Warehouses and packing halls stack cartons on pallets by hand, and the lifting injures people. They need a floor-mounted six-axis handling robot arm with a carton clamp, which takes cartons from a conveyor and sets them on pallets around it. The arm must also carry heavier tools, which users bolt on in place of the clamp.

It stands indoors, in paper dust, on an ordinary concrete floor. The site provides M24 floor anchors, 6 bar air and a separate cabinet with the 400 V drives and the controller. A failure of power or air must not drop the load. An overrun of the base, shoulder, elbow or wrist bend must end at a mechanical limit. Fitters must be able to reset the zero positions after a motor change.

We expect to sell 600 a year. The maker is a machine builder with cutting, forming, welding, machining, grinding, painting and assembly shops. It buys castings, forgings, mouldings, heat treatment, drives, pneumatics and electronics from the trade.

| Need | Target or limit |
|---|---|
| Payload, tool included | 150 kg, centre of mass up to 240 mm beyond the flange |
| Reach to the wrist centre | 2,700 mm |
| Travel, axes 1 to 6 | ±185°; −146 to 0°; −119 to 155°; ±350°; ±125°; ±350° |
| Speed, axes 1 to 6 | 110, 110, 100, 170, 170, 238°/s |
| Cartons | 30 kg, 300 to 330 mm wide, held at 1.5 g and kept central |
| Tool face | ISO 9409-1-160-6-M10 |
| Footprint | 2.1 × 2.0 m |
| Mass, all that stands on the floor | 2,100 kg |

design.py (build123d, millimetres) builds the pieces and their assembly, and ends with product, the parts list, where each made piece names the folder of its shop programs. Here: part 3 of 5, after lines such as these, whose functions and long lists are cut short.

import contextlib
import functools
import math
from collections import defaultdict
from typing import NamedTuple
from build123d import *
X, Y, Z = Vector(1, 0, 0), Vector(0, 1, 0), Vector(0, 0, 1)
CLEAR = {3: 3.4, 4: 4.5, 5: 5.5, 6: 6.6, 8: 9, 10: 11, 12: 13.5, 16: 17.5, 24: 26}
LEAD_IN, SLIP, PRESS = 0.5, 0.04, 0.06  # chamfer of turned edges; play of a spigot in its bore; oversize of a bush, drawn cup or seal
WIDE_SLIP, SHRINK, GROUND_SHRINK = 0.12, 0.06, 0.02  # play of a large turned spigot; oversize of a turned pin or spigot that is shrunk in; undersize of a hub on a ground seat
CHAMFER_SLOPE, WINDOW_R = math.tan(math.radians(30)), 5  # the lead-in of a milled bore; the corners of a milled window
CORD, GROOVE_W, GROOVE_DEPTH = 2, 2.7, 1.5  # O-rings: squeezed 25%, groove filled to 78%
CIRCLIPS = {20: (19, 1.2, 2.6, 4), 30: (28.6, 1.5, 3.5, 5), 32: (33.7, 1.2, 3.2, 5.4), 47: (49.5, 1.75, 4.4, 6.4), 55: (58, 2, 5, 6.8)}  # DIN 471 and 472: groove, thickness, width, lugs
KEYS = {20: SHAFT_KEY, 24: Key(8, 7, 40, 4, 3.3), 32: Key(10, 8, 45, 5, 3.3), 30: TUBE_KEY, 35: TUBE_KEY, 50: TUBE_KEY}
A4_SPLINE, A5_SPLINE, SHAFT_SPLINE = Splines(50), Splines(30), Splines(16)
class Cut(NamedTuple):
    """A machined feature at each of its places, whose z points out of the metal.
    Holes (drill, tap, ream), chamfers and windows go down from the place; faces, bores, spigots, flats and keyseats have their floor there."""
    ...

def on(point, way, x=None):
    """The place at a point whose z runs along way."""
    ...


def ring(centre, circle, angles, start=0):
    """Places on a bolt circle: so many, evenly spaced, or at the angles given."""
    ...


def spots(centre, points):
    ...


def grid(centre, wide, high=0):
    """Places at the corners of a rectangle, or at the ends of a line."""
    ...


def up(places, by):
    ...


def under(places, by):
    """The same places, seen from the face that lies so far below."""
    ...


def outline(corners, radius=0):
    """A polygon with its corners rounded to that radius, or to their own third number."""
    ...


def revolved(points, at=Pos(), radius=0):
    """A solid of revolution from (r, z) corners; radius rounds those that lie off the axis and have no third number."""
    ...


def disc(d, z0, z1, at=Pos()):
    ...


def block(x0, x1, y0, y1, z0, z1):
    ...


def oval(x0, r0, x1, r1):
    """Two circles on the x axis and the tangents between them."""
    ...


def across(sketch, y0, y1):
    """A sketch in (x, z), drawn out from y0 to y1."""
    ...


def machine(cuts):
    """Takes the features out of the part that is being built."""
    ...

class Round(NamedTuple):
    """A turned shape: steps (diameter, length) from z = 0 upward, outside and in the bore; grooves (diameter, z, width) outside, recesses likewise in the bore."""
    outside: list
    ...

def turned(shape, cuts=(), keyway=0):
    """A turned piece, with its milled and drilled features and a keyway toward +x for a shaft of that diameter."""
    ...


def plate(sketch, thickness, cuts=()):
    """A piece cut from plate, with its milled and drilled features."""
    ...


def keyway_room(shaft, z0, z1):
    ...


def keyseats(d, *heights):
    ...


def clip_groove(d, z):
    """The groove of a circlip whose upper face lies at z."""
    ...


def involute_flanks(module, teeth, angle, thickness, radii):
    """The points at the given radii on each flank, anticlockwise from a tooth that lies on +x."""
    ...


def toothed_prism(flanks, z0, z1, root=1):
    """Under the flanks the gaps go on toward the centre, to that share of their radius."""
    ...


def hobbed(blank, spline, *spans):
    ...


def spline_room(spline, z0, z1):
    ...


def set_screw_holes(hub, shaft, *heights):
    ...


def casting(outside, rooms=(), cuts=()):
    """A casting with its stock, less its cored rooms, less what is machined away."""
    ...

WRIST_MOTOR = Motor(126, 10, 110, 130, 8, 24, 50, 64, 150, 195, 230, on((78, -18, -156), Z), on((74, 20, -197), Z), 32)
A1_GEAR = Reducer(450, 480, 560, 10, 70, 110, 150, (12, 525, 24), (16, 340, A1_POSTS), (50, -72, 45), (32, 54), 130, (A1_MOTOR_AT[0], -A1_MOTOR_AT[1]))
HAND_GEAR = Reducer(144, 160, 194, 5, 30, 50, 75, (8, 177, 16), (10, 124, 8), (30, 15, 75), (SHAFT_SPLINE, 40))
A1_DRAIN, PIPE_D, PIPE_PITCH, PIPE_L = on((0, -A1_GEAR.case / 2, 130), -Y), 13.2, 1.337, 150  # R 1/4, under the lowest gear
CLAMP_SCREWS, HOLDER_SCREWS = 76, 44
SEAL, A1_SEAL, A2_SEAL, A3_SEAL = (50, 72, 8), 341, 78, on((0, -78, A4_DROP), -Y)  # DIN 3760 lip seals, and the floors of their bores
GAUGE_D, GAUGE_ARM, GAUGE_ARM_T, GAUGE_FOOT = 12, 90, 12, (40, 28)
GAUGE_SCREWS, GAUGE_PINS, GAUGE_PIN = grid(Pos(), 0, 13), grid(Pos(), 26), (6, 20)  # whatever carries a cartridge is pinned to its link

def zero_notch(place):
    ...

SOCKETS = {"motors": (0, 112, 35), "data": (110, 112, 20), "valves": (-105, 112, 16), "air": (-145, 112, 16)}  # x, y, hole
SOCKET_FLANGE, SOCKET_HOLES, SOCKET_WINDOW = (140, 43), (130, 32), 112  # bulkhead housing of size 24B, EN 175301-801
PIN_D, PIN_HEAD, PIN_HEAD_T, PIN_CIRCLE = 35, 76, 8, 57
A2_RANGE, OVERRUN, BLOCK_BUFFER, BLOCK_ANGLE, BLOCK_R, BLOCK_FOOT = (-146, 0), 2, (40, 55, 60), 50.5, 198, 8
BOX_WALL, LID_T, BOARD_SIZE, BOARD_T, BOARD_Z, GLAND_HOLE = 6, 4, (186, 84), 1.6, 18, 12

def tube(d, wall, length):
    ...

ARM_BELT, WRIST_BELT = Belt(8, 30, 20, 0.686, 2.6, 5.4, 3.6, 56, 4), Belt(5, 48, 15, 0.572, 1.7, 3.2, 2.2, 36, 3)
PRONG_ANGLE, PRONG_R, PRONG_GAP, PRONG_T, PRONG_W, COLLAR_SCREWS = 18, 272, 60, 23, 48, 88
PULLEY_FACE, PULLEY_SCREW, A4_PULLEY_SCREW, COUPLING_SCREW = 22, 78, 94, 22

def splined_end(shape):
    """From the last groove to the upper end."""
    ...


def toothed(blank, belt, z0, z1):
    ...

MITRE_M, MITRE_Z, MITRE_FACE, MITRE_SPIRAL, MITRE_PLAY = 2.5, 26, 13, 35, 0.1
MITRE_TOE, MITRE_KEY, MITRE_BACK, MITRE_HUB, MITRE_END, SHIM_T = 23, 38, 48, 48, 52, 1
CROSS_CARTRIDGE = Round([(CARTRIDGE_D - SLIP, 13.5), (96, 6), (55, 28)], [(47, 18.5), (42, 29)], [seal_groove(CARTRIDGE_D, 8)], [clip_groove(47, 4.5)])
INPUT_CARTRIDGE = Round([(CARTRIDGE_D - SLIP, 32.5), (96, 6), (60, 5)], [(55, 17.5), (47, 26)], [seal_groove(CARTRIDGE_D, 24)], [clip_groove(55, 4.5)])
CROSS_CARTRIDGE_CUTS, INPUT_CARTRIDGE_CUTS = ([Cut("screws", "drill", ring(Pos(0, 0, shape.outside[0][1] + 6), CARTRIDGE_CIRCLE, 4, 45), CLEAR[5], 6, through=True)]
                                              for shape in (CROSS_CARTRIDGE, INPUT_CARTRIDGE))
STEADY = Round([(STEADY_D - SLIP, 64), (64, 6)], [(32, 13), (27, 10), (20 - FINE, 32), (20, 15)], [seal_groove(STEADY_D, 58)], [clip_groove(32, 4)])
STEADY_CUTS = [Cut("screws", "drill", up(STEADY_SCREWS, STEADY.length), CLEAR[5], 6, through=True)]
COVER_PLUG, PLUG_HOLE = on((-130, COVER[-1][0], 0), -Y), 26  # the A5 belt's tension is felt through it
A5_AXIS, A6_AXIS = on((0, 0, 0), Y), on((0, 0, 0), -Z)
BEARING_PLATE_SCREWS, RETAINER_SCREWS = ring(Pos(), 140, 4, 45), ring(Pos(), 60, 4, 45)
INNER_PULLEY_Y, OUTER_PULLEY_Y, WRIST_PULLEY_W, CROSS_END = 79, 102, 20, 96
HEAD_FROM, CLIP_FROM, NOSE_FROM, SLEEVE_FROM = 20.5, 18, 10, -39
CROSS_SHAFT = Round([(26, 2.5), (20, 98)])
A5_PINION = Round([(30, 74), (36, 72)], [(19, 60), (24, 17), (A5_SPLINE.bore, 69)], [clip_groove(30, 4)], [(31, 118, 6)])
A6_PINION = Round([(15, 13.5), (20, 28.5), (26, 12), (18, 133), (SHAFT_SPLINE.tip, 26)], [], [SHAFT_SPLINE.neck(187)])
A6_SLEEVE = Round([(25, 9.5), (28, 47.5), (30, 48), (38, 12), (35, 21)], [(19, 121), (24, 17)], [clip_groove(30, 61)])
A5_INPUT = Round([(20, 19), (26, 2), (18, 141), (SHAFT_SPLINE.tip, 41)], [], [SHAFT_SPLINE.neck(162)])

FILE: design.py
A6_INPUT = Round([(20, 35), (25, 16), (30, 26), (25, 26), (SHAFT_SPLINE.tip, 36)], [], [clip_groove(20, 4), SHAFT_SPLINE.neck(103)])
CROSS_SHAFT_CUTS = [keyseats(20, MITRE_KEY - HEAD_FROM, CROSS_SHAFT.length - 10), Cut("end screw", "tap", [Pos(0, 0, CROSS_SHAFT.length)], 8, 16)]
A5_PINION_CUTS, A6_INPUT_CUTS = [keyseats(30, MITRE_KEY - CLIP_FROM)], [keyseats(20, MITRE_KEY - CLIP_FROM)]
A6_PINION_CUTS = [keyseats(20, MITRE_KEY - NOSE_FROM), Cut("end screw", "tap", under([Pos()], 0), 6, 12)]
A6_SLEEVE_CUTS = [keyseats(30, MITRE_KEY - SLEEVE_FROM), keyseats(35, A6_SLEEVE.length - 10)]
A5_INPUT_CUTS = [keyseats(20, 9.5), Cut("end screw", "tap", under([Pos()], 0), 8, 16), Cut("draw screw", "tap", [Pos(0, 0, A5_INPUT.length)], 6, 14)]
GEAR_SPACER, ROLLER_POST = Round([(21, 2), (26, 3)], [(15.2, 5)]), Round([(20, 38)], [(8, 38)])  # the spacer is ground to its gear's mounting distance
BEARING_PLATE = Round([(50, 5.5), (HAND_GEAR.case - SLIP, 5)], [(42, 9), (37, 1.5)])
BEARING_PLATE_CUTS = [Cut("screws", "drill", up(BEARING_PLATE_SCREWS, BEARING_PLATE.length), CLEAR[6], 5, through=True, sink=13.5),
                      Cut("oil ways", "drill", ring(Pos(0, 0, BEARING_PLATE.length), 100, 4), 13.5, 5, through=True)]
RETAINER_T = 3


def make_cross_cartridge():
    return turned(CROSS_CARTRIDGE, CROSS_CARTRIDGE_CUTS)


def make_input_cartridge():
    return turned(INPUT_CARTRIDGE, INPUT_CARTRIDGE_CUTS)


def make_a6_steady():
    return turned(STEADY, STEADY_CUTS)


def make_roller_post():
    return turned(ROLLER_POST)


def make_cross_shaft():
    return turned(CROSS_SHAFT, CROSS_SHAFT_CUTS)


def make_a5_pinion_shaft():
    return casting(turned(A5_PINION, A5_PINION_CUTS), [spline_room(A5_SPLINE, sum(A5_PINION.recesses[0][1:]), A5_PINION.length)])


def make_a6_pinion_shaft():
    return hobbed(turned(A6_PINION, A6_PINION_CUTS), SHAFT_SPLINE, splined_end(A6_PINION))


def make_a6_sleeve():
    return turned(A6_SLEEVE, A6_SLEEVE_CUTS)


def make_a5_input_shaft():
    return hobbed(turned(A5_INPUT, A5_INPUT_CUTS), SHAFT_SPLINE, splined_end(A5_INPUT))


def make_a6_input_shaft():
    return hobbed(turned(A6_INPUT, A6_INPUT_CUTS), SHAFT_SPLINE, splined_end(A6_INPUT))


def make_gear_spacer():
    return turned(GEAR_SPACER)


def make_bearing_plate():
    return turned(BEARING_PLATE, BEARING_PLATE_CUTS)


def retainer_outline():
    with BuildSketch() as flat:
        Circle(36.5)
        Circle(20.5, mode=Mode.SUBTRACT)
        with Locations(RETAINER_SCREWS):
            Circle(CLEAR[5] / 2, mode=Mode.SUBTRACT)
    return flat.sketch


def make_bearing_retainer():
    return plate(retainer_outline(), RETAINER_T)


# Tool flange with the threads, pin, centring bore and rim of ISO 9409-1-160-6-M10; its face lies on z = 0
FLANGE_CIRCLE, FLANGE_PILOT = 160, 100
FLANGE = Round([(200, 33)], [(FLANGE_PILOT, 8), (80, 22), (HAND_GEAR.carrier + SLIP, 3)], [(196, z, 2) for z in (13, 19)])
FLANGE_SCREWS, FLANGE_PIN = ring(A6_AXIS, FLANGE_CIRCLE, 6, 30), ring(A6_AXIS, FLANGE_CIRCLE, 1)
FLANGE_HOLES = HAND_GEAR.carrier_places(Pos(), 12)
FLANGE_CUTS = [Cut("carrier screw seats", "face", FLANGE_HOLES, 18, 12), Cut("carrier screws", "drill", FLANGE_HOLES, CLEAR[10], 18, through=True),
               Cut("tool screws", "tap", FLANGE_SCREWS, 10, 16), Cut("tool pin", "ream", FLANGE_PIN, 10, 10),
               zero_notch(on((0, FLANGE.outside[0][0] / 2, FLANGE.length - 8), Y))]


def make_tool_flange():
    return turned(FLANGE, FLANGE_CUTS)


# ======================================================================== Carton clamp
# z runs up to the flange face at 0; the jaws slide along y. One side is drawn, at -y; the other is the same, turned half round.
# It presses with 1,050 N a side, which holds a carton of 30 kg at 1.5 g with a margin of 2; the robot's 150 kg is its rating at the flange, for any tool.
SIDES = (Pos(), Rot(0, 0, 180))
TOP_SIZE, TOP_T, SIDE_H, SIDE_T = 260, 12, 36, 15
BEAM_X, BEAM_W, BEAM_H, BEAM_L = 115, 30, 60, 560
BEAM_TOP = -TOP_T - SIDE_H
BEAM_UNDER = BEAM_TOP - BEAM_H
BEAM_SLOTS = (-15, 15)
CROSS_Y, CROSS_T, CYLINDER_Z = 100, 12, -183
RAIL_L, RAIL_PITCH, CARRIAGE_H, CARRIAGE_Y, CARRIAGE_HOLES = 520, 60, 30, 200, (32, 36)  # size 20: each carriage takes 100 N m of the grip
RAIL_HOLES, RAIL_GRIP = [RAIL_PITCH * k for k in range(-4, 5)], 9
JAW_Y, JAW_T, JAW_W, JAW_TOP, JAW_BOTTOM, JAW_STROKE, PAD_T = 165, 10, 320, -223, -523, 40, 3
SLIDE_UNDER = BEAM_UNDER - CARRIAGE_H - JAW_T
GUSSETS, GUSSET_T, GUSSET_H, GUSSET_W, SLIDE_Y = (-155, -65, 65, 155), 10, 70, 56, (-226, -150)
WINDOW_X, WINDOW_W = 72, 84
EAR_SCREWS = [(side * x, -206) for side in (-1, 1) for x in (90, 130)]
PAD_HOLE = 12  # the screws seat on the jaw, flush with the pad, and their rims keep it from peeling
CYLINDER_HOLES = 46.5  # ISO 21287, bore 50
CYLINDER_SCREWS = grid(Pos(0, CYLINDER_Z), CYLINDER_HOLES, CYLINDER_HOLES)
# The valves stand out from the front beam on angle brackets, and the tee on a post; slot nuts hold them, and the hose clip.
# The valves lie so far to the sides, and the clip so low, that they pass the fork at the ends of A5
BEAM_FRONT, (LOWER_SLOT, UPPER_SLOT) = BEAM_X + BEAM_W / 2, [BEAM_TOP - BEAM_H / 2 + z for z in BEAM_SLOTS]
VALVE_Y, VALVE_OUT, VALVE_SIZE, CLIP_Y, CLIP_SLANT = 140, 98, (50, 22, 34), 58, 40
BRACKET_T, BRACKET_BEND, BRACKET_H, BRACKET_FOOT, BRACKET_LEG = 5, 8, 30, 46, 124
BRACKETS = [on((BEAM_FRONT, side * (VALVE_Y - VALVE_SIZE[1] / 2 - BRACKET_T), UPPER_SLOT), X, Y * side) for side in (-1, 1)]  # z runs out from the beam, and the foot along x
BRACKET_SCREWS = [Pos(x, 0, BRACKET_T) for x in (19, 37)]
CLIP_SEAT = on((BEAM_FRONT, CLIP_Y, LOWER_SLOT), X)
TOOL_CLIP = CLIP_SEAT * Rot(0, 0, CLIP_SLANT)
TEE_POST_AT, TEE_POST_L = on((BEAM_FRONT, 0, LOWER_SLOT), X), 80
TEE_AT = Pos(BEAM_FRONT + VALVE_OUT, 0, LOWER_SLOT - 8)
# A rack on each slide meshes with one pinion, so that the jaws move together and keep the carton on the centre line; a sensor reads the near rack's tip
RACK_M, PINION_Z, RACK_SIZE, RACK_SPAN, RACK_GAPS, RACK_PLAY = 2, 20, 20, (-225, 45), 5, 0.1
RACK_X, RACK_PER_DEGREE = RACK_M * (PINION_Z / 2 - 1) + RACK_SIZE / 2, math.radians(RACK_M * PINION_Z / 2)
RACK_AT = on((RACK_X, 0, SLIDE_UNDER + JAW_T + RACK_SIZE / 2), Y, -X)
RACK_CUTS = [Cut("screws", "drill", [on((0, RACK_SIZE / 2, z), Y) for z in (-213, -178)], CLEAR[6], RACK_SIZE, through=True)]
PINION = Round([(RACK_M * (PINION_Z + 2), RACK_SIZE)], [(14, RACK_SIZE)])
BRIDGE_Z, BRIDGE_T, BRIDGE_HALF = SLIDE_UNDER + JAW_T + RACK_SIZE + 1, 15, CROSS_Y - CROSS_T / 2
BRIDGE_SCREWS, SENSOR_AT, SENSOR_H = grid(Pos(0, BRIDGE_Z + BRIDGE_T / 2), 32), Pos(RACK_X + RACK_SIZE / 2 + 12, RACK_SPAN[1]), 26
SENSOR_SCREWS, SENSOR_SOCKET = grid(Pos(), 0, 60), on((16, 16, -19), X)
# A roller behind each rack holds it in mesh; the rack is laid against it before its screws are tightened
RACK_ROLLER = 20
RACK_ROLLERS = [side * Pos(RACK_X + (RACK_SIZE + RACK_ROLLER) / 2 + SLIP, -4) for side in SIDES]

BRIDGE_CUTS = [Cut("end screws", "tap", [on((p.position.X, side * BRIDGE_HALF, BRIDGE_T / 2), Y * side) for side in (-1, 1) for p in BRIDGE_SCREWS], 6, 15),
               Cut("ways to the flange screws", "drill", grid(Pos(0, 0, BRIDGE_T), 0, FLANGE_CIRCLE), 18, BRIDGE_T, through=True),
               Cut("pinion and roller screws", "tap", under([Pos(), *RACK_ROLLERS], 0), 10, BRIDGE_T, through=True),
               Cut("sensor screws", "tap", under([SENSOR_AT * p for p in SENSOR_SCREWS], 0), 4, 11)]
SIDE_SCREWS = grid(Pos(), 2 * BEAM_X, 2 * BEAM_X)
CROSS_SCREWS = grid(Pos(), 140, 2 * CROSS_Y)
SIDE_CUTS = [Cut("frame screws", "drill", [on((x, SIDE_H / 2, SIDE_T / 2), Y) for x in (-BEAM_X, BEAM_X)], CLEAR[8], SIDE_H, through=True)]
CENTRING_RING = Round([(FLANGE_PILOT - 6 - WIDE_SLIP, 10), (FLANGE_PILOT - WIDE_SLIP, 7.8)], [(80, 17.8)])
TOP_CUTS = [Cut("centring bore", "bore", [Pos(0, 0, -0.5)], FLANGE_PILOT - 6, TOP_T + 0.5, FLANGE_PILOT - 10),
            Cut("flange screws", "drill", under(FLANGE_SCREWS, TOP_T), CLEAR[10], TOP_T, through=True),
            Cut("flange pin", "ream", under(FLANGE_PIN, TOP_T), 10, TOP_T, through=True),
            Cut("frame screws", "drill", up(SIDE_SCREWS + CROSS_SCREWS, TOP_T), CLEAR[8], TOP_T, through=True)]
# The beam runs along its own z, with x outward and y up
BEAM_SIDE = [on((BEAM_W / 2 - 9, y, z), X) for y in BEAM_SLOTS for z in (-CROSS_Y, CROSS_Y)]
BEAM_CUTS = [Cut("cross plate screw seats", "face", BEAM_SIDE, 14, 9),
             Cut("cross plate screws", "drill", BEAM_SIDE, CLEAR[8], BEAM_W - 9, through=True),
             Cut("frame screws", "tap", [on((0, BEAM_H / 2, z), Y) for z in (-BEAM_X, BEAM_X)], 8, 14),
             Cut("rail screws", "tap", [on((0, -BEAM_H / 2, z), -Y) for z in RAIL_HOLES], 5, 9)]
CROSS_CUTS = [Cut("top screws", "tap", [on((x, -TOP_T, CROSS_T / 2), Y) for x in (-70, 70)], 8, 15),
              Cut("beam screws", "tap", [on((side * (BEAM_X - BEAM_W / 2), BEAM_TOP - BEAM_H / 2 + z, CROSS_T / 2), X * side) for side in (-1, 1) for z in BEAM_SLOTS], 8, 16),
              Cut("bridge screws", "drill", up(BRIDGE_SCREWS, CROSS_T), CLEAR[6], CROSS_T, through=True),
              Cut("rod screw", "drill", [Pos(0, CYLINDER_Z, CROSS_T)], CLEAR[10], CROSS_T, through=True)]
HEAD_SCREW_XS = (-48, 48)
CARRIAGE_SCREWS = [p for x in (-BEAM_X, BEAM_X) for p in grid(Pos(x, -CARRIAGE_Y), *CARRIAGE_HOLES)]
SLIDE_SCREWS = spots(Pos(), [(x, JAW_T / 2 - JAW_Y) for x in HEAD_SCREW_XS] + [(x, -JAW_Y - y) for x in GUSSETS for y in (14, 42)])
SLIDE_CUTS = [Cut("carriage screws", "drill", up(CARRIAGE_SCREWS, JAW_T), CLEAR[5], JAW_T, through=True),
              Cut("rack screws", "tap", [Pos(0, 0, -SLIDE_UNDER - RACK_SIZE) * RACK_AT * p for p in RACK_CUTS[0].places], 6, JAW_T, through=True),
              Cut("head and gusset screws", "drill", up(SLIDE_SCREWS, JAW_T), CLEAR[5], JAW_T, through=True)]
GUSSET_SCREW_POINTS = [(x, SLIDE_UNDER - 42) for x in GUSSETS]
HEAD_CUTS = [Cut("top screws", "tap", [on((x, SLIDE_UNDER, JAW_T / 2), Y) for x in HEAD_SCREW_XS], 5, 12),
             Cut("jaw screws", "tap", spots(Pos(0, 0, JAW_T), EAR_SCREWS), 8, JAW_T, through=True),
             Cut("cylinder screws", "drill", up(CYLINDER_SCREWS, JAW_T), CLEAR[8], JAW_T, through=True),
             Cut("gusset screws", "drill", spots(Pos(0, 0, JAW_T), GUSSET_SCREW_POINTS), CLEAR[5], JAW_T, through=True)]
GUSSET_CUTS = [Cut("screws", "tap", [on((14, 0, GUSSET_T / 2), Y), on((42, 0, GUSSET_T / 2), Y), on((0, -42, GUSSET_T / 2), -X)], 5, 12)]
VALVE_SCREWS = [(side * 20, 0) for side in (-1, 1)]
BRACKET_CUTS = [Cut("valve screws", "tap", spots(on((BRACKET_T, 0, VALVE_OUT), X, Z), VALVE_SCREWS), 4, BRACKET_T, through=True),
                Cut("foot screws", "drill", BRACKET_SCREWS, CLEAR[6], BRACKET_T, through=True)]


class Jaw(NamedTuple):
    windows: tuple  # heights of their middles
    window_h: float
    end: float  # of the pad
    legs: float = 0  # width of the two that reach on below it

    @property
    def pad_screws(self):
        return spots(Pos(), [(x, z) for x in (-140, 140) for z in (JAW_TOP - 20, self.end + 18)])

    @property
    def cuts(self):
        return [Cut("jaw screws", "drill", spots(Pos(0, 0, JAW_T), EAR_SCREWS), CLEAR[8], JAW_T, through=True),
                Cut("pad screws", "tap", under(self.pad_screws, 0), 6, JAW_T, through=True, sink=7.44)]


NEAR_JAW, FAR_JAW = Jaw((-313, -388, -463), 46, JAW_BOTTOM), Jaw((-265, -332, -399), 36, -482, 32)


def top_plate_outline():
    with BuildSketch() as flat:
        RectangleRounded(TOP_SIZE, TOP_SIZE, 6)
        Circle(FLANGE_PILOT / 2 - 4.5, mode=Mode.SUBTRACT)
    return flat.sketch


def make_gripper_top_plate():
    return plate(top_plate_outline(), TOP_T, TOP_CUTS)


def make_centring_ring():
    return turned(CENTRING_RING)


def side_plate_outline():
    with BuildSketch() as flat:
        RectangleRounded(TOP_SIZE, SIDE_H, 2)
    return flat.sketch


def make_side_plate():
    return plate(side_plate_outline(), SIDE_T, SIDE_CUTS)


def beam_section():
    """Corners of the 30 x 60 profile, with two T-slots in each wide side."""
    w = BEAM_W / 2
    slot = [(w, -4), (w - 2.5, -4), (w - 2.5, -8), (w - 6, -8), (w - 9, -5), (w - 9, 5), (w - 6, 8), (w - 2.5, 8), (w - 2.5, 4), (w, 4)]
    side = [(w - 1.5, -BEAM_H / 2), (w, 1.5 - BEAM_H / 2), *[(x, y + at) for at in BEAM_SLOTS for x, y in slot], (w, BEAM_H / 2 - 1.5), (w - 1.5, BEAM_H / 2)]
    return side + [(-x, -y) for x, y in side]


def make_gripper_beam():
    with BuildPart() as beam:
        extrude(outline(beam_section()), BEAM_L / 2, both=True)
        machine(BEAM_CUTS)
    return beam.part


def cross_plate_outline():
    half = [(28, CYLINDER_Z - 22), (BEAM_X - BEAM_W / 2 - 25, BEAM_UNDER), (BEAM_X - BEAM_W / 2, BEAM_UNDER), (BEAM_X - BEAM_W / 2, -TOP_T)]
    with BuildSketch() as flat:
        add(outline(half + [(-x, z) for x, z in half[::-1]], 2))
        with Locations((RACK_X, RACK_AT.position.Z)):
            RectangleRounded(RACK_SIZE + 4, RACK_SIZE + 4, 2, mode=Mode.SUBTRACT)
    return flat.sketch


def make_cross_plate():
    return plate(cross_plate_outline(), CROSS_T, CROSS_CUTS)


def make_jaw_rack():
    pitch, line, slope = math.pi * RACK_M, RACK_SIZE / 2 - RACK_M, math.tan(math.radians(20))
    half = [(line + RACK_M * k, pitch / 4 + RACK_PLAY / 2 + RACK_M * k * slope) for k in (-1.25, 1)]
    with BuildPart() as rack:
        with BuildSketch(Plane.XY.offset(RACK_SPAN[0])):
            Rectangle(RACK_SIZE, RACK_SIZE)
        extrude(amount=RACK_SPAN[1] - RACK_SPAN[0])
        with Locations([(0, 0, pitch * k) for k in range(-RACK_GAPS, RACK_GAPS + 1)]):
            add(across(outline(half + [(x, -z) for x, z in half[::-1]]), -RACK_SIZE, RACK_SIZE), mode=Mode.SUBTRACT)
        machine(RACK_CUTS)
    return rack.part


def make_jaw_pinion():
    radii = [RACK_M * (PINION_Z / 2 + k) for k in (-0.6, -0.35, 0, 0.5, 1)]
    flanks = involute_flanks(RACK_M, PINION_Z, 20, math.pi * RACK_M / 2 - RACK_PLAY, radii)
    with BuildPart() as pinion:
        add(turned(PINION))
        add(toothed_prism(flanks, 0, PINION.length, RACK_M * (PINION_Z / 2 - 1.25) / radii[0]), mode=Mode.INTERSECT)
    return pinion.part


def bridge_outline():
    x = SENSOR_AT.position.X + 10
    return outline([(-25, -BRIDGE_HALF), (25, -BRIDGE_HALF), (25, -50), (x, -18), (x, BRIDGE_HALF), (-25, BRIDGE_HALF), (-25, 50), (-x, 18), (-x, -18), (-25, -50)], 3)


def make_pinion_bridge():
    return plate(bridge_outline(), BRIDGE_T, BRIDGE_CUTS)


def slide_outline():
    with BuildSketch() as flat:
        with Locations((0, sum(SLIDE_Y) / 2)):
            RectangleRounded(JAW_W, SLIDE_Y[1] - SLIDE_Y[0], 3)
    return flat.sketch


def make_jaw_slide():
    return plate(slide_outline(), JAW_T, SLIDE_CUTS)


def head_outline():
    with BuildSketch() as flat:
        with Locations((0, SLIDE_UNDER)):
            RectangleRounded(JAW_W, SLIDE_UNDER - JAW_TOP - 1, 2, align=(Align.CENTER, Align.MAX))
        with Locations((0, CYLINDER_Z)):
            Circle(11, mode=Mode.SUBTRACT)
    return flat.sketch


def make_jaw_head():
    return plate(head_outline(), JAW_T, HEAD_CUTS)


def gusset_outline():
    return outline([(0, 0), (0, -GUSSET_H), (10, -GUSSET_H), (GUSSET_W, -10), (GUSSET_W, 0)], 1.5)


def make_jaw_gusset():
    return plate(gusset_outline(), GUSSET_T, GUSSET_CUTS)


def windowed(half, jaw, holes=()):
    with BuildSketch() as flat:
        add(outline(half + [(-x, z) for x, z in half[::-1]], 3))
        with Locations([(x, z) for x in (-WINDOW_X, WINDOW_X) for z in jaw.windows]):
            RectangleRounded(WINDOW_W, jaw.window_h, 5, mode=Mode.SUBTRACT)
        if holes:
            with Locations(holes):
                Circle(PAD_HOLE / 2, mode=Mode.SUBTRACT)
    return flat.sketch


def jaw_outline(jaw):
    leg = [(JAW_W / 2 - jaw.legs, z) for z in (jaw.end, JAW_BOTTOM) if jaw.legs]
    return windowed([*leg, (JAW_W / 2, JAW_BOTTOM), (JAW_W / 2, JAW_TOP), (147, JAW_TOP), (147, -200), (110, -152), (73, -200), (73, JAW_TOP)], jaw)


def pad_outline(jaw):
    return windowed([(JAW_W / 2, jaw.end), (JAW_W / 2, JAW_TOP)], jaw, jaw.pad_screws)


def make_near_jaw():
    return plate(jaw_outline(NEAR_JAW), JAW_T, NEAR_JAW.cuts)


def make_far_jaw():
    return plate(jaw_outline(FAR_JAW), JAW_T, FAR_JAW.cuts)


def make_near_pad():
    return plate(pad_outline(NEAR_JAW), PAD_T)


def make_far_pad():
    return plate(pad_outline(FAR_JAW), PAD_T)


def make_valve_bracket():
    t = BRACKET_T
    with BuildPart() as bracket:
        with BuildSketch(Plane.XZ):
            add(outline([(0, 0, BRACKET_BEND + t), (BRACKET_FOOT, 0), (BRACKET_FOOT, t), (t, t, BRACKET_BEND), (t, BRACKET_LEG), (0, BRACKET_LEG)]))
        extrude(amount=BRACKET_H / 2, both=True)
        fillet(bracket.edges().filter_by(Axis.X).group_by(Axis.Z)[-1] + bracket.edges().filter_by(Axis.Z).group_by(Axis.X)[-1], 4)
        machine(BRACKET_CUTS)
    return bracket.part


# ======================================================================== Zeroing gauges
GAUGE_SHANKS, GAUGE_COLLAR, GAUGE_TOP, GAUGE_PITCH = {"Short": 10, "Medium": 27, "Long": 84}, 4, 14, 1
GAUGES = {name: Round([(GAUGE_D + 0.03, shank), (16, GAUGE_COLLAR), (10, 3), (12, 7)], [(7, shank + GAUGE_TOP)]) for name, shank in GAUGE_SHANKS.items()}
GAUGE_ARM_CUTS = [Cut("relief", "flat", [on((GAUGE_FOOT[0] / 2 + 50, 0, 2), -Z)], 52, 2, 100),
                  Cut("screws", "drill", up(GAUGE_SCREWS, GAUGE_ARM_T), CLEAR[6], GAUGE_ARM_T, through=True),
                  Cut("pins", "ream", up(GAUGE_PINS, GAUGE_ARM_T), GAUGE_PIN[0], GAUGE_ARM_T, through=True),
                  Cut("gauge", "ream", [Pos(GAUGE_ARM, 0, GAUGE_ARM_T)], GAUGE_D, GAUGE_ARM_T, through=True)]


def make_short_gauge_cartridge():
    return turned(GAUGES["Short"])


def make_medium_gauge_cartridge():
    return turned(GAUGES["Medium"])


def make_long_gauge_cartridge():
    return turned(GAUGES["Long"])


def gauge_arm_outline():
    return oval((GAUGE_FOOT[1] - GAUGE_FOOT[0]) / 2, GAUGE_FOOT[1] / 2, GAUGE_ARM, 12)


def make_gauge_arm():
    return plate(gauge_arm_outline(), GAUGE_ARM_T, GAUGE_ARM_CUTS)


# ======================================================================== Standard and bought parts
HEAD = {3: 5.5, 4: 7, 5: 8.5, 6: 10, 8: 13, 10: 16, 12: 18, 16: 24, 20: 30, 24: 36}
SOCKET_AF = {3: 2.5, 4: 3, 5: 4, 6: 5, 8: 6, 10: 8, 12: 10, 16: 14, 20: 17, 24: 19}
RING_PRESS = 0.011  # interference of a bearing ring: k5 on the shaft, N7 in the housing; clearance C3 leaves the balls free with both
BEARINGS = {"6002": (15, 32, 9, 30), "6004": (20, 42, 12, 69), "6204": (20, 47, 14, 106), "6905": (25, 42, 9, 42), "6005": (25, 47, 12, 80),
            "6906": (30, 47, 9, 48), "6006": (30, 55, 13, 116), "6010": (50, 80, 16, 260), "6814": (70, 90, 10, 135)}  # bore, outside, width, grams
WASHERS = {"Safety washer M24": (25.6, 36, 2.5), "Washer M20": (21, 37, 3), "Thick washer M16": (17, 40, 6), "Washer M12": (13, 24, 2.5), "Washer M10": (10.5, 20, 2),
           "Large washer M8": (8.4, 24, 2), "Contact washer M8": (8.2, 18, 1.4), "Large washer M6": (6.4, 18, 1.6), "Contact washer M6": (6.1, 14, 1.3), "Bonded seal M6": (6.7, 11, 1),
           "Lid stop ring": (4.1, 8, 1), "Shim 20": (20.1, 28, SHIM_T), "Shim 25": (25.1, 35, SHIM_T), "Shim 30": (30.1, 42, SHIM_T)}
SEALS = {18: (24, 3, 2), 25: (42, 7, 14), 35: (47, 7, 13), 38: (50, 7, 14), 50: (*SEAL[1:], 37)}  # shaft: bore, width, grams
CONDUIT_D, BUNDLE_D, CLAMP_AXIS, CLIP_AXIS, CLIP_BORE, GUIDE_BORE = 56, 39, 34, 52, 14, 32


def screw(d, length, head, across_flats):
    top = head[-1][1]
    with BuildPart() as piece:
        add(revolved([(0, -length), (d / 2 - 0.6, -length), (d / 2, 0.6 - length), (d / 2, 0), *head]))
        with BuildSketch(Plane.XY.offset(top)):
            RegularPolygon(across_flats / 2, 6, major_radius=False)
        extrude(amount=-(0.55 * top or d / 2), mode=Mode.SUBTRACT)
    return piece.part


def make_cap_screw(d, length):
    r = HEAD[d] / 2
    return screw(d, length, [(r, 0), (r, 0.9 * d), (r - 0.09 * d, d), (0, d)], SOCKET_AF[d])


def make_button_screw(d, length):
    return screw(d, length, [(0.875 * d, 0), (0.875 * d, 0.08 * d), (0.7 * d, 0.35 * d), (0.42 * d, 0.55 * d), (0, 0.55 * d)], 0.65 * d)


def make_set_screw(d, length):
    return screw(d, length, [(0, 0)], d / 2)


def make_countersunk_screw(d, length):
    return casting(revolved([(0, -length), (d / 2, -length), (d / 2, -0.62 * d), (1.12 * d, 0), (0, 0)]), [hexagon(2 * d / 3, -d / 2, 0)])


def hexagon(across_flats, z0, z1):
    with BuildPart() as prism:
        with BuildSketch(Plane.XY.offset(z0)):
            RegularPolygon(across_flats / 2, 6, major_radius=False)
        extrude(amount=z1 - z0)
    return prism.part


def make_nut(d):
    return casting(hexagon(1.5 * d, 0, d - 1.2), [disc(d, 0, d)])


def make_washer(name):
    bore, outside, thickness = WASHERS[name]
    return tube(outside, (outside - bore) / 2, thickness)


def make_o_ring(bore):
    return Solid.make_torus((bore + CORD) / 2, CORD / 2)


def make_dowel(d, length):
    return turned(Round([(d, length)]))


def make_diamond_pin(d, length, shank):
    """Its shank is p6; above that it keeps two lands, toward +y and -y."""
    with BuildPart() as pin:
        add([make_dowel(d, length), make_dowel(d + 0.035, shank)])
        with BuildSketch(Plane.XY.offset(shank)):
            Circle(d)
            Polygon((0.4 * d, 0), (0, 0.62 * d), (-0.4 * d, 0), (0, -0.62 * d), align=None, mode=Mode.SUBTRACT)
        extrude(amount=length, mode=Mode.SUBTRACT)
    return pin.part


def make_ring(bore, outside, width):
    return turned(Round([(outside, width)], [(bore, width)]))


def make_key(key):
    return plate(oval((key.wide - key.length) / 2, key.wide / 2, (key.length - key.wide) / 2, key.wide / 2), key.high)


def make_circlip(d):
    """Sprung into its groove, with its lugs toward -x."""
    groove, thickness, width, lug = CIRCLIPS[d]
    r, side = groove / 2, math.copysign(1, d - groove)
    with BuildPart() as clip:
        with BuildSketch():
            for radius, x, mode in zip((r + side * 0.8 * width, r)[::int(side)], (side * 0.2 * width, 0)[::int(side)], (Mode.ADD, Mode.SUBTRACT)):
                with Locations((x, 0)):
                    Circle(radius, mode=mode)
            Rectangle(d, 2 * lug, align=(Align.MAX, Align.CENTER), mode=Mode.SUBTRACT)
            with Locations(grid(Pos(-math.sqrt((r + side * 0.52 * lug) ** 2 - lug ** 2), 0), 0, 2 * lug)):
                Circle(0.48 * lug)
                Circle(1, mode=Mode.SUBTRACT)
        extrude(amount=thickness)
    return clip.part


def make_bearing_ring(name, side):
    """The inner ring with its row of balls (side -1), or the outer ring with its raceway (side 1)."""
    bore, outside, width, _ = BEARINGS[name]
    seat, rim, ball, play = ((outside if side > 0 else bore) + side * RING_PRESS) / 2, bore / 2 + (outside - bore) * 0.18, (outside - bore) * 0.16, 0.03 * (side > 0)
    rim, top = rim + 0.8 * (side > 0) * ball, rim + ball + play
    return revolved([(seat - side * LEAD_IN, 0), (seat, LEAD_IN), (seat, width - LEAD_IN), (seat - side * LEAD_IN, width), (rim, width),
                     (rim, 0.7 * width + play), (top, 0.7 * width + play), (top, 0.3 * width - play), (rim, 0.3 * width - play), (rim, 0)])


def make_lip_seal(shaft, bore, width):
    """Its open side, which faces the oil, is up."""
    r, rim, wall = shaft / 2, (bore + PRESS) / 2, min(width / 4, (bore - shaft) / 9)
    return revolved([(r + 0.75 * wall, 0), (rim, 0), (rim, width), (rim - wall, width), (rim - wall, wall), (r + 1.75 * wall, wall), (r + 1.5 * wall, 0.9 * width), (r + wall / 2, 0.9 * width), (r, 0.7 * width)])


def make_mitre_gear(bore, hand):
    """A spiral bevel gear with its apex at the origin and its hub toward +z; hand is 1 for the right, -1 for the left."""
    r, half, seat = MITRE_M * MITRE_Z / 2, math.sqrt(0.5), (bore - GROUND_SHRINK) / 2
    cone, root = r / half, 1.25 * MITRE_M * half
    toe = 1 - MITRE_FACE / cone
    flanks = involute_flanks(MITRE_M, round(MITRE_Z / half), 20, (math.pi * MITRE_M - MITRE_PLAY) / 2, [MITRE_M * (round(MITRE_Z / half) / 2 + k) for k in (-1.7, 0, 1)])[:2]
    sections = []
    for k in (1, (1 + toe) / 2, toe):
        turn = hand * math.degrees(math.tan(math.radians(MITRE_SPIRAL)) / half * math.log(k))
        a, b = ([(Vector(r + u * half, v, r - u * half) * k).rotate(Axis.Z, turn) for x, v in flank for u in [x - MITRE_M * round(MITRE_Z / half) / 2]] for flank in flanks)
        sections.append(Wire([Edge.make_three_point_arc(*a), Edge.make_line(a[2], b[0]), Edge.make_three_point_arc(*b), Edge.make_line(b[2], a[0])]))
    with BuildPart() as gear:
        add(revolved([(seat, MITRE_TOE), ((r - root) * toe - 1, MITRE_TOE), (r - root + 0.5, r + root + 0.6), (MITRE_HUB / 2, 40), (MITRE_HUB / 2, MITRE_BACK - 0.5),
                      (seat + 4, MITRE_BACK - 0.5), (seat + 4, MITRE_END), (seat, MITRE_END)]))
        with PolarLocations(0, MITRE_Z):
            add(Solid.make_loft(sections))
        add(keyway_room(bore, 0, 60), mode=Mode.SUBTRACT)
    return gear.part


SLEEVE_PULLEY_CUTS = [set_screw_holes(WRIST_BELT.rim, 35, WRIST_PULLEY_W / 2)]


def make_plain_pulley(bore, collar=0, cuts=()):
    """It has no flanges, so that the belt slides on."""
    shape = Round([(bore + 7, collar)] * bool(collar) + [(WRIST_BELT.rim, WRIST_PULLEY_W)], [(bore - GROUND_SHRINK, collar + WRIST_PULLEY_W)])
    return toothed(casting(Pos(0, 0, -collar) * turned(shape, keyway=bore), cuts=cuts), WRIST_BELT, 0, WRIST_PULLEY_W)


def make_flanged_pulley(y):
    """Its hub bears on the cross shaft's floating bearing; in the inner plane it is cupped over the cartridge."""
    width, seat, r, z0, z1 = WRIST_PULLEY_W, (20 - GROUND_SHRINK) / 2, WRIST_BELT.rim / 2, CROSS_END - y, OUTER_PULLEY_Y + WRIST_PULLEY_W - y
    inner, outer = ([(14, z0 + 1), (29, z0 + 1), (29, 0)], [(34, width), (34, width + 2), (16, width + 2), (16, z1)]) if z0 > 0 else ([(14, 0)], [])
    rim = [(r + 3, 0), (r + 3, 2), (r, 2), (r, width - 2), (r + 3, width - 2), (r + 3, width)]
    blank = revolved([(seat, z0 + LEAD_IN), (seat + LEAD_IN, z0), (14, z0), *inner, *rim, *outer, (seat, z1)])
    return toothed(casting(blank, [keyway_room(20, z0, z1)]), WRIST_BELT, 2, width - 2)


# Motor pulleys, flanged on both sides: steps, where the teeth begin, set screw
A4_MOTOR_PULLEY = ([(46, 24), (82, 2), (ARM_BELT.rim, PULLEY_FACE), (82, 2)], 26, 12)
A5_MOTOR_PULLEY = ([(82, 2), (ARM_BELT.rim, PULLEY_FACE), (82, 2), (46, 11)], 2, 31.5)


def make_motor_pulley(steps, teeth_from, screw_z):
    bore = WRIST_MOTOR.shaft
    blank = turned(Round(steps, [(bore - GROUND_SHRINK, sum(length for _, length in steps))]), [set_screw_holes(46, bore, screw_z)], keyway=bore)
    return toothed(blank, ARM_BELT, teeth_from, teeth_from + PULLEY_FACE)


def belt_face(run, r):
    """All that lies inside a line which passes the pulleys at that radius."""
    (a, _), (b, _) = run.strands(run.roller.Y)
    far, first, second, dent = Vector(run.centres, 0), Vector(math.sin(a), math.cos(a)), Vector(-math.sin(b), math.cos(b)), run.reach - r
    with BuildSketch() as flat:
        with BuildLine():
            Line(-Y * r, far - Y * r)
            ThreePointArc(far - Y * r, far + X * r, far + second * r)
            Line(far + second * r, run.roller - second * dent)
            ThreePointArc(run.roller - second * dent, run.roller - Y * dent, run.roller - first * dent)
            Line(run.roller - first * dent, first * r)
            ThreePointArc(first * r, -X * r, -Y * r)
        make_face()
    return flat.sketch


def make_belt(run):
    """The teeth that lie in the pulleys' grooves or under the roller are left off"""
    belt, r = run.belt, (run.belt.rim + SLIP) / 2
    inside = belt_face(run, r)
    with BuildPart() as loop:
        with BuildSketch():
            add(belt_face(run, r + belt.back))
            add(inside, mode=Mode.SUBTRACT)
            along = [strand @ (k * belt.pitch / strand.length) for strand in inside.edges().filter_by(GeomType.LINE) for k in range(1, int(strand.length / belt.pitch))]
            with Locations([p for p in along if min(p.length, (p - X * run.centres).length) > r + belt.groove]):
                Circle(belt.groove / 2 - 0.2)
        extrude(amount=belt.width / 2, both=True)
    return loop.part


# Tension rollers with sealed bearings: z runs from the face that the eccentric is clamped to, and the roller lies toward +x
ROLLER_HUB, ARM_ROLLER, WRIST_ROLLER, ROLLER_GRIP = 20, (2, 52), (2, 22), 15


def roller_hub(span, play=0):
    z0, z1 = span
    r = ROLLER_HUB / 2 + play
    return revolved([(0, 0), (r, 0), (r, z0 + 3 - play), (r + 4, z0 + 3 - play), (r + 4, z1 - 3 + play), (r, z1 - 3 + play), (r, z1 + 2), (0, z1 + 2)])


def make_roller(belt, span):
    return casting(disc(belt.roller, *span), [roller_hub(span, 0.03)])


def make_arm_roller_stud():
    """A key in the stud's end turns it from outside the motor plate, and its nut clamps it."""
    with BuildPart() as eccentric:
        add([Pos(ARM_BELT.throw, 0) * roller_hub(ARM_ROLLER), disc(30, 0, 1.5), disc(12, -25, 0)])
        add(hexagon(6, -25, -19), mode=Mode.SUBTRACT)
    return eccentric.part


def make_wrist_roller_hub():
    """A pin spanner turns it about the screw that clamps it."""
    top = WRIST_ROLLER[1] + 2
    return casting(Pos(WRIST_BELT.throw, 0) * roller_hub(WRIST_ROLLER), [disc(CLEAR[6], 0, top), disc(11, ROLLER_GRIP, top), disc(4, ROLLER_GRIP, top, Pos(9, 0))])


def make_block_clamp(bore):
    with BuildPart() as clamp:
        Box(34, CLAMP_SCREWS + 20, 2 * CLAMP_AXIS, align=(Align.CENTER, Align.CENTER, Align.MIN))
        fillet(clamp.edges().filter_by(Axis.Z), 9)
        add(disc(bore, -20, 20, on((0, 0, CLAMP_AXIS), X)), mode=Mode.SUBTRACT)
        machine([Cut("screws", "drill", grid(Pos(0, 0, 2 * CLAMP_AXIS), 0, CLAMP_SCREWS), CLEAR[8], 2 * CLAMP_AXIS)])
    return clamp.part


HOLDER_CUTS = [Cut("screws", "tap", under(grid(Pos(), 0, HOLDER_SCREWS), 0), 8, 9)]


def make_conduit_holder(bore):
    with BuildPart() as holder:
        Box(40, 62, CLAMP_AXIS, align=(Align.CENTER, Align.CENTER, Align.MIN))
        add(disc(2 * CLAMP_AXIS - 2, -20, 20, on((0, 0, CLAMP_AXIS), X)))
        add(disc(bore, -20, 20, on((0, 0, CLAMP_AXIS), X)), mode=Mode.SUBTRACT)
        machine(HOLDER_CUTS)
    return holder.part


# The elbow conduit slides through a flared collar in the link's upper recess, which leans outward, and is gripped by one on the prongs, which slants toward A3.
# So both ends point round the axis: the loop swings over as A3 turns, and its bend changes little
GUIDE_COLLAR = Pos(68, -24, 30) * Rot(0, 0, -6) * Rot(0, 30, 0) * on((0, 0, 0), X)
COLLAR_FLANGE, COLLAR_AT = 6, Pos(20, -7, 36) * Rot(0, 26, 0) * Rot(8, 0, 0)


def make_conduit_guide():
    r, (x, y, _) = CONDUIT_D / 2 + 4, GUIDE_COLLAR.position
    with BuildPart() as guide:
        extrude(outline([(10, 31), (-20, 31), (-20, -31), (x - 26, y - 30), (x - 14, y + 30)], 6), 14, dir=Z)
        add(disc(2 * r + 8, -120, 30, GUIDE_COLLAR), mode=Mode.SUBTRACT)
        add(revolved([(r + 4, -14), (r + 10, -14), (r + 10, 14), (r + 6, 14), (r + 1.5, 7), (r, 0), (r + 1, -7)], GUIDE_COLLAR))
        split(bisect_by=Plane.XY.offset(-4))
        machine(HOLDER_CUTS)
    return guide.part


def make_conduit_collar():
    with BuildPart() as collar:
        with BuildSketch():
            SlotOverall(COLLAR_SCREWS + 18, 24, rotation=90)
            with GridLocations(0, COLLAR_SCREWS, 1, 2):
                Circle(CLEAR[6] / 2, mode=Mode.SUBTRACT)
        extrude(amount=COLLAR_FLANGE)
        add(disc(CONDUIT_D + 10, -70, 10, COLLAR_AT))
        add(disc(CONDUIT_D, -80, 10, COLLAR_AT), mode=Mode.SUBTRACT)
        split(bisect_by=Plane.XY)
    return collar.part


CLIP_D, CLIP_W, BELL_R, BELL_LIP, BELL_SOCKET = 26, 26, 24, 5, 3


def make_hose_clip():
    with BuildPart() as clip:
        add([disc(6, -8, 0), disc(14, 0, CLIP_AXIS), disc(CLIP_D, -CLIP_W / 2, CLIP_W / 2, on((0, 0, CLIP_AXIS), X))])
        add(disc(CLIP_BORE, -CLIP_W, CLIP_W, on((0, 0, CLIP_AXIS), X)), mode=Mode.SUBTRACT)
    return clip.part


def make_hose_bell():
    """A quarter round with a rolled lip, which keeps the hose from kinking; its socket grips the clip's end."""
    r, seat = CLIP_BORE / 2 + 0.5, CLIP_D / 2 - 0.1
    with BuildPart() as bell:
        with BuildSketch(Plane.XZ):
            with BuildLine():
                socket = Polyline((r + BELL_R - BELL_LIP, -BELL_SOCKET), (seat, -BELL_SOCKET), (seat, 0), (r, 0), (r, 1))
                mouth = JernArc(socket @ 1, (0, 1), BELL_R, -90)
                lip = JernArc(mouth @ 1, mouth % 1, BELL_LIP, -100)
                Line(lip @ 1, socket @ 0)
            make_face()
        revolve(axis=Axis.Z)
    return bell.part


FAIRLEAD_AXIS, FAIRLEAD_RIM = 60, 18


def make_hose_fairlead():
    with BuildPart() as fairlead:
        add([disc(6, -9, 0), disc(14, 0, 16)])
        with Locations(on((0, 0, FAIRLEAD_AXIS), X)):
            Torus(GUIDE_BORE / 2 + FAIRLEAD_RIM, FAIRLEAD_RIM)
    return fairlead.part


TEE_POST_CUTS = [Cut("tee", "tap", [Pos(0, 0, TEE_POST_L)], 6, 11)]


def make_tee_post():
    return casting([hexagon(10, 0, TEE_POST_L), disc(6, -8, 0)], cuts=TEE_POST_CUTS)


SLOT_NUT_CUTS = [Cut("screw", "tap", [Pos(0, 0, -0.5)], 6, 8, through=True)]


def make_slot_nut():
    """It lies under the lips of a slot 8, which runs along its x."""
    half = [(3.9, -0.5), (3.9, -2.5), (7.5, -2.5), (7.5, -5.8), (4.8, -8.5)]
    with BuildPart() as nut:
        with BuildSketch(Plane.YZ):
            add(outline(half + [(-y, z) for y, z in half[::-1]]))
        extrude(amount=8, both=True)
        machine(SLOT_NUT_CUTS)
    return nut.part


BUFFER_H = 30


def make_buffer():
    return revolved([(0, -12), (4, -12), (4, 0), (20, 0), (20, BUFFER_H - 4), (16, BUFFER_H), (0, BUFFER_H)])


def make_block_buffer():
    """Its screw bears on the steel plate in its foot."""
    with BuildPart() as buffer:
        Box(*BLOCK_BUFFER, align=(Align.CENTER, Align.CENTER, Align.MIN))
        fillet(buffer.edges().filter_by(Axis.Z), 4)
        machine([Cut("head", "face", [Pos(0, 0, BLOCK_FOOT)], 14, BLOCK_BUFFER[2]), Cut("screw", "drill", [Pos(0, 0, BLOCK_FOOT)], CLEAR[8], BLOCK_FOOT)])
    return buffer.part


def make_wrist_buffer():
    with BuildPart() as buffer:
        add([disc(8, -7, 0), disc(40, 0, 25)])
        fillet(buffer.edges().group_by(Axis.Z)[-1], 10)
    return buffer.part


def make_gauge_cap():
    return revolved([(6, GAUGE_COLLAR), (8, GAUGE_COLLAR), (8, GAUGE_TOP + 2), (7, GAUGE_TOP + 3), (0, GAUGE_TOP + 3), (0, GAUGE_TOP + 1.5), (6, GAUGE_TOP + 1.5)])


def make_pin_cap():
    """It is stretched over a pin's head, and covers the screws and the nipple."""
    r = PIN_HEAD / 2 - 0.75
    return revolved([(r, 0), (r + 2.5, 0), (r + 2.5, 14.5, 4), (0, 14.5), (0, 13), (r, 13, 2.5)])


def make_eye_bolt():
    with BuildPart() as eye:
        add(revolved([(0, -27), (8, -27), (8, 0), (17.5, 0), (17.5, 6), (12, 13), (0, 13)]))
        with Locations(on((0, 0, 32), Y)):
            Torus(24.5, 7)
    return eye.part


EARTH_COLLAR = 9


def make_earth_stud():
    with BuildPart() as earth:
        add([disc(6, -10, 20), disc(11, 0, 1)])
        add([hexagon(10, 1, EARTH_COLLAR), hexagon(10, EARTH_COLLAR + 1.5, EARTH_COLLAR + 6.5)])
    return earth.part


def make_oil_plug(d=12):
    return screw(d, 12, [(d / 2 + 2.5, 0), (d / 2 + 2.5, 3), (0, 3)], d / 2)


def make_pipe_cap():
    return casting(hexagon(18, -10, 5), [disc(PIPE_D, -10, 1)])


def make_grease_nipple():
    return casting([hexagon(9, 0, 3), disc(8, -5.5, 1)], [revolved([(0, 1), (3.5, 3), (0, 3)])])


SHOULDER_L = 20.2


def make_shoulder_screw():
    return screw(10, 15, [(6, 0), (6, SHOULDER_L), (9, SHOULDER_L), (9, SHOULDER_L + 9), (0, SHOULDER_L + 9)], 6)


def make_jaw_sensor():
    return casting([block(-10, 10, -38, 38, -SENSOR_H, 0), disc(8, -7, 0, SENSOR_SOCKET)], cuts=[Cut("screws", "drill", SENSOR_SCREWS, CLEAR[4], SENSOR_H)])


SWITCH_SOCKET = on((0, 15, 18), Y)


def make_pressure_switch():
    return casting([disc(8, -10, 5), block(-8, 8, -9, 9, 2, 29), disc(8, -7, 0, SWITCH_SOCKET)], [disc(5, -11, 12)])


def make_hole_plug():
    """Its three barbs are 27 across when free; they are drawn folded into the hole"""
    r = PLUG_HOLE / 2 + 0.05
    barbs = [corner for z in (-7, -5, -3) for corner in ((r - 0.8, z), (r, z + 1), (r, z + 1.8))]
    return revolved([(0, -1), (11, -1), (11, -7), *barbs, (r - 0.8, -1), (r - 0.8, 0), (16, 0), (15, 2), (0, 3)])


def make_panel_fitting(d):
    """A gland, socket or bulkhead union that screws into a wall."""
    with BuildPart() as fitting:
        add([disc(d, -9, 0), disc(d + 3, 0, 20)])
        with BuildSketch():
            RegularPolygon(d / 2 + 2.5, 6, major_radius=False)
        extrude(amount=5)
    return fitting.part


def make_cable_gland():
    return casting(make_panel_fitting(GLAND_HOLE), [disc(6.2, -20, 20)])


def make_motor_socket():
    """The housing with its frame of modules, and the pegs of the plug's two levers."""
    wide, high = SOCKET_WINDOW - 2, SOCKETS["motors"][2] - 1
    with BuildPart() as socket:
        with BuildSketch():
            RectangleRounded(*SOCKET_FLANGE, 4)
            with GridLocations(*SOCKET_HOLES, 2, 2):
                Circle(CLEAR[4] / 2, mode=Mode.SUBTRACT)
        extrude(amount=4)
        for size, z, length, mode in (((120, SOCKET_FLANGE[1]), 0, 28, Mode.ADD), ((wide, high), -9, 9, Mode.ADD), ((wide, high), 14, 14, Mode.SUBTRACT)):
            with BuildSketch(Plane.XY.offset(z)):
                RectangleRounded(*size, WINDOW_R)
            extrude(amount=length, mode=mode)
        add([disc(6, -27, 27, on((x, 0, 16), Y)) for x in (-45, 45)])
    return socket.part


def rail_section(play=0):
    half = [(10 + play, 0), (10 + play, 7.5), (7.3 + play, 10.2), (10 + play, 12.9), (10 + play, 17.5 + play)]
    return outline(half + [(-x, z) for x, z in half[::-1]])


def make_rail():
    with BuildPart() as rail:
        extrude(Plane.XZ * rail_section(), RAIL_L / 2, both=True)
        holes = [Pos(0, y, RAIL_GRIP) for y in RAIL_HOLES]
        machine([Cut("heads", "face", holes, 9.5, 9), Cut("screws", "drill", holes, 6, RAIL_GRIP)])
    return rail.part


CARRIAGE_CUTS = [Cut("screws", "tap", grid(Pos(0, 0, CARRIAGE_H), *CARRIAGE_HOLES), 5, 6.5)]
PORT_D, PORT_PITCH, ELBOW_AXIS = 9.7, 0.907, 16  # G 1/8
ELBOW_MOUTH = on((20, 0, ELBOW_AXIS), X)


def air_ports(places):
    return Cut("ports", "tap", places, PORT_D, 6, PORT_PITCH, True)


CYLINDER_PORTS = [on((0, -32, z), -Y) for z in (28, 70)]
BARREL_CUTS = [Cut("screws", "tap", under(grid(Pos(), CYLINDER_HOLES, CYLINDER_HOLES), 0), 8, 12), air_ports(CYLINDER_PORTS)]
ROD_OUT = JAW_Y - CROSS_Y - CROSS_T / 2
PISTON_CUTS = [Cut("screw", "tap", under([Pos()], ROD_OUT), 10, 16)]
VALVE_PORTS = {"A": Pos(-10, 0, VALVE_SIZE[2] / 2), "B": Pos(10, 0, VALVE_SIZE[2] / 2), "P": on((0, 0, -VALVE_SIZE[2] / 2), -Z)}
VALVE_CUTS = [air_ports(list(VALVE_PORTS.values()))]
COIL_PLUG, COIL_SOCKET = Pos(66, 0, 14), on((0, 19, 18), Y)
TEE_PORTS = {"feed": on((-16, 20, -6), (-16, 20, -6)), "near": on((0, -22, 0), -Y), "far": on((0, 22, 0), Y), "switch": on((0, 0, -22), -Z)}


def make_carriage():
    with BuildPart() as carriage:
        add(block(-22, 22, -38.75, 38.75, 4.6, CARRIAGE_H))
        extrude(Plane.XZ * rail_section(0.05), 40, both=True, mode=Mode.SUBTRACT)
        machine(CARRIAGE_CUTS)
    return carriage.part


def make_cylinder_barrel():
    with BuildPart() as barrel:
        with BuildSketch():
            RectangleRounded(65.5, 65.5, 6)
        extrude(amount=18)
        add(turned(Round([(58, 80)])))
        add([disc(16, -6.5, 0, port) for port in CYLINDER_PORTS])
        add([disc(50.1, 14, 26 + JAW_STROKE), disc(16.1, 0, 14)], mode=Mode.SUBTRACT)
        machine(BARREL_CUTS)
    return barrel.part


def make_cylinder_piston():
    return casting([disc(16, -ROD_OUT, 40), disc(50, 14 + JAW_STROKE / 2, 26 + JAW_STROKE / 2)], cuts=PISTON_CUTS)

def make_valve():
    """Its body, with a silencer in each exhaust port."""
    with BuildPart() as valve:
        Box(*VALVE_SIZE)
        fillet(valve.edges().filter_by(Axis.X), 1.5)
        add([revolved([(0, -1), (5, -1), (5, 4), (3.5, 10), (0, 10)], p) for p in grid(VALVE_PORTS["P"], 36)])
        machine([*VALVE_CUTS, Cut("screws", "drill", spots(on((0, -VALVE_SIZE[1] / 2, 0), -Y), VALVE_SCREWS), CLEAR[4], VALVE_SIZE[1], through=True)])
    return valve.part


def make_valve_coil():
    """The pilot, the coil and its nut, on the valve's end toward +x."""
    x, y = VALVE_SIZE[0] / 2, VALVE_SIZE[1] / 2
    with BuildPart() as coil:
        add([block(x, x + 24, -y, y, -15, 15), block(x + 24, x + 54, -y, y, -17, COIL_PLUG.position.Z)])
        fillet(coil.edges().filter_by(Axis.X).group_by(Axis.Z)[0], 5)
        add(disc(16, x + 54, x + 60, on((0, 0, -4), X)))
    return coil.part


def make_valve_plug():
    with BuildPart() as plug:
        Box(24, 24, 30, align=(Align.CENTER, Align.CENTER, Align.MIN))
        fillet(plug.edges().filter_by(Axis.Z), 3)
        add(disc(8, -8, 0, COIL_SOCKET))
    return plug.part


def make_air_elbow():
    """It swivels on its thread; the tube leaves toward +x."""
    with BuildPart() as elbow:
        add([disc(PORT_D, -5, 0), hexagon(13, 0, 6), disc(12, 6, ELBOW_AXIS + 7), disc(13, -20, 0, ELBOW_MOUTH)])
    return elbow.part


TEE_STUD = TEE_AT.inverse() * TEE_POST_AT * Pos(0, 0, TEE_POST_L)


def make_air_tee():
    with BuildPart() as tee:
        Box(20, 20, 24)
        fillet(tee.edges(), 3)
        add([*[disc(14, -20, 0, port) for port in TEE_PORTS.values()], disc(10, 0, 12, TEE_STUD), disc(6, -9, 0, TEE_STUD)])
        add(disc(8, -10, 0, TEE_PORTS["switch"]), mode=Mode.SUBTRACT)
    return tee.part


def make_beam_cap():
    """The barbs of its pegs are left off"""
    with BuildPart() as cap:
        with BuildSketch():
            RectangleRounded(BEAM_W, BEAM_H, 2)
        extrude(amount=4)
        with BuildSketch():
            with GridLocations(BEAM_W - 9, BEAM_SLOTS[1] - BEAM_SLOTS[0], 2, 2):
                Rectangle(9, 8 + PRESS)
        extrude(amount=-8)
    return cap.part


# ======================================================================== Assembly, step by step
PLACES, BODIES, JOINS = defaultdict(list), defaultdict(list), []
ORDER = [[]]  # the steps, and on top of them those of the groups that are on the bench


def way_of(place):
    return Plane(place).z_dir


def copy(piece, body_name, place):
    PLACES[piece].append(place)
    BODIES[body_name].append(name := f"{piece}-{len(PLACES[piece])}")
    return name


def step(names, way=None, travel=80, path=None):
    ORDER[-1].append({"put": names, **({"path": path} if path else {"from": way, "travel": travel} if way else {})})


def put(piece, body_name, place, way=None, travel=80, path=None, press=None):
    """One copy; it comes in along its own z unless a way or a path is given."""
    name = copy(piece, body_name, place)
    step([name], way or way_of(place), travel, path)
    if press:
        JOINS.append([name, press, "press"])
    return name


def screws(d, length, body_name, frame, places, kind="Screw", reach=4):
    by_way = defaultdict(list)
    for place in places:
        by_way[tuple(round(v, 6) for v in way_of(frame * place))].append(copy(f"{kind} M{d}x{length}", body_name, frame * place))
    for way, names in by_way.items():
        step(names, way, length + reach)


@contextlib.contextmanager
def group(name, way=None, travel=80, path=None):
    """What is put inside is built on the bench, and then fitted as one."""
    ORDER.append([])
    yield
    steps = ORDER.pop()
    ORDER[0].append({"group": name, "steps": steps})
    step(["@" + name], way, travel, path)


def fit_o_ring(bore, body_name, face, way=None, travel=20):
    put(f"O-ring {bore}x{CORD}", body_name, face * Pos(0, 0, -GROOVE_DEPTH / 2), way, travel)


def fit_washers(name, body_name, frame, places, travel=20):
    """Lays one on each place, and gives the places on top of them."""
    step([copy(name, body_name, frame * p) for p in places], way_of(frame * places[0]), travel)
    return up(places, WASHERS[name][2])


def screw_in_from_aside(piece, washer, body_name, place, length, aside):
    for name, z in ((washer, 0), (piece, WASHERS[washer][2])):
        put(name, body_name, place * Pos(0, 0, z), path=[way_of(place) * length, aside])


def fit_reducer(name, gear, at, case_body, carrier_body, input_body, travel, carrier_at=None):
    if gear is not A1_GEAR:
        fit_o_ring(gear.case, case_body, at * Pos(0, 0, gear.flange_to), -way_of(at), travel)
    names = [copy(f"{name} reducer case", case_body, at), copy(f"{name} reducer carrier", carrier_body, carrier_at or at), copy(f"{name} reducer input", input_body, at * Pos(*gear.offset) * Rot(0, 0, 180 if gear is A1_GEAR else -90))]
    step(names, -way_of(at), travel)


def fit_motor(name, at, body_name, rotor_body):
    parts = {"stator": body_name, "brake": body_name, "resolver": body_name, "rotor": rotor_body}
    step([copy(f"{name} motor {part}", owner, at * Rot(0, 0, 90 * (name == "Wrist" and part == "rotor"))) for part, owner in parts.items()], -way_of(at), 90)


def screw_motor(motor, at, body_name, length=25):
    screws(motor.screw, length, body_name, at, under(ring(Pos(), motor.circle, 4, 45), motor.flange))


def fit_bearing(name, at, way, outer_body, housing, inner_body, shaft, travel=60):
    """Without a housing, its outer ring is a sliding fit."""
    outer, inner = copy(f"Bearing {name} outer ring", outer_body, at), copy(f"Bearing {name} inner ring", inner_body, at)
    step([outer, inner], way, travel)
    JOINS.extend([ring_name, seat, "press"] for ring_name, seat in ((outer, housing), (inner, shaft)) if seat)


def fit_key(body_name, shaft, seats, k=0, path=None):
    piece, _, number = shaft.rpartition("-")
    put(f"Parallel key {seats.d}", body_name, PLACES[piece][int(number) - 1] * seats.places[k], travel=8, path=path)


def fit_circlip(d, body_name, face, way=None, travel=12, path=None):
    """It lies under the face."""
    put(f"Circlip {d}", body_name, face * Pos(0, 0, -CIRCLIPS[d][1]), way or -way_of(face), travel, path)


def fit_spigot_ring(shape, body_name, at):
    d, z, width = shape.grooves[0]
    put(f"O-ring {d:g}x{CORD}", body_name, at * Pos(0, 0, z + width / 2), -way_of(at), z + 6)


def fit_seal(shaft, body_name, back, housing, way=None):
    put(f"Shaft seal {shaft}", body_name, back, way, press=housing)


def set_screw(body_name, hub, shaft, z, length=8):
    """It bears on the key."""
    put(f"Set screw M5x{length}", body_name, hub * on((shaft / 2 + KEYS[shaft].high - KEYS[shaft].sunk + length, 0, z), X), travel=26)


def end_screw(d, length, body_name, face):
    screws(d, length, body_name, face, fit_washers(f"Large washer M{d}", body_name, face, [Pos()], 70), "Button screw", 70)


def fit_gauge(size, body_name, seat, host):
    put(size + " gauge cartridge", body_name, seat * Pos(0, 0, -GAUGE_SHANKS[size]), travel=GAUGE_SHANKS[size] + 5, press=host)
    put("Gauge cap", body_name, seat, travel=15)


def fit_gauge_arm(size, body_name, at, host):
    fit_all("Dowel 6x20", body_name, at, up(GAUGE_PINS, GAUGE_ARM_T - GAUGE_PIN[1]), press=host)
    with group(body_name + " gauge", way_of(at), 30):
        fit_gauge(size, body_name, at * Pos(GAUGE_ARM, 0, GAUGE_ARM_T), put("Gauge arm", body_name, at))
    screws(6, 20, body_name, at, up(GAUGE_SCREWS, GAUGE_ARM_T), "Button screw")


def fit_clamp(body_name, at, piece="Conduit clamp"):
    put(piece, body_name, at, travel=20)
    screws(8, 80, body_name, at, grid(Pos(0, 0, 2 * CLAMP_AXIS), 0, CLAMP_SCREWS))
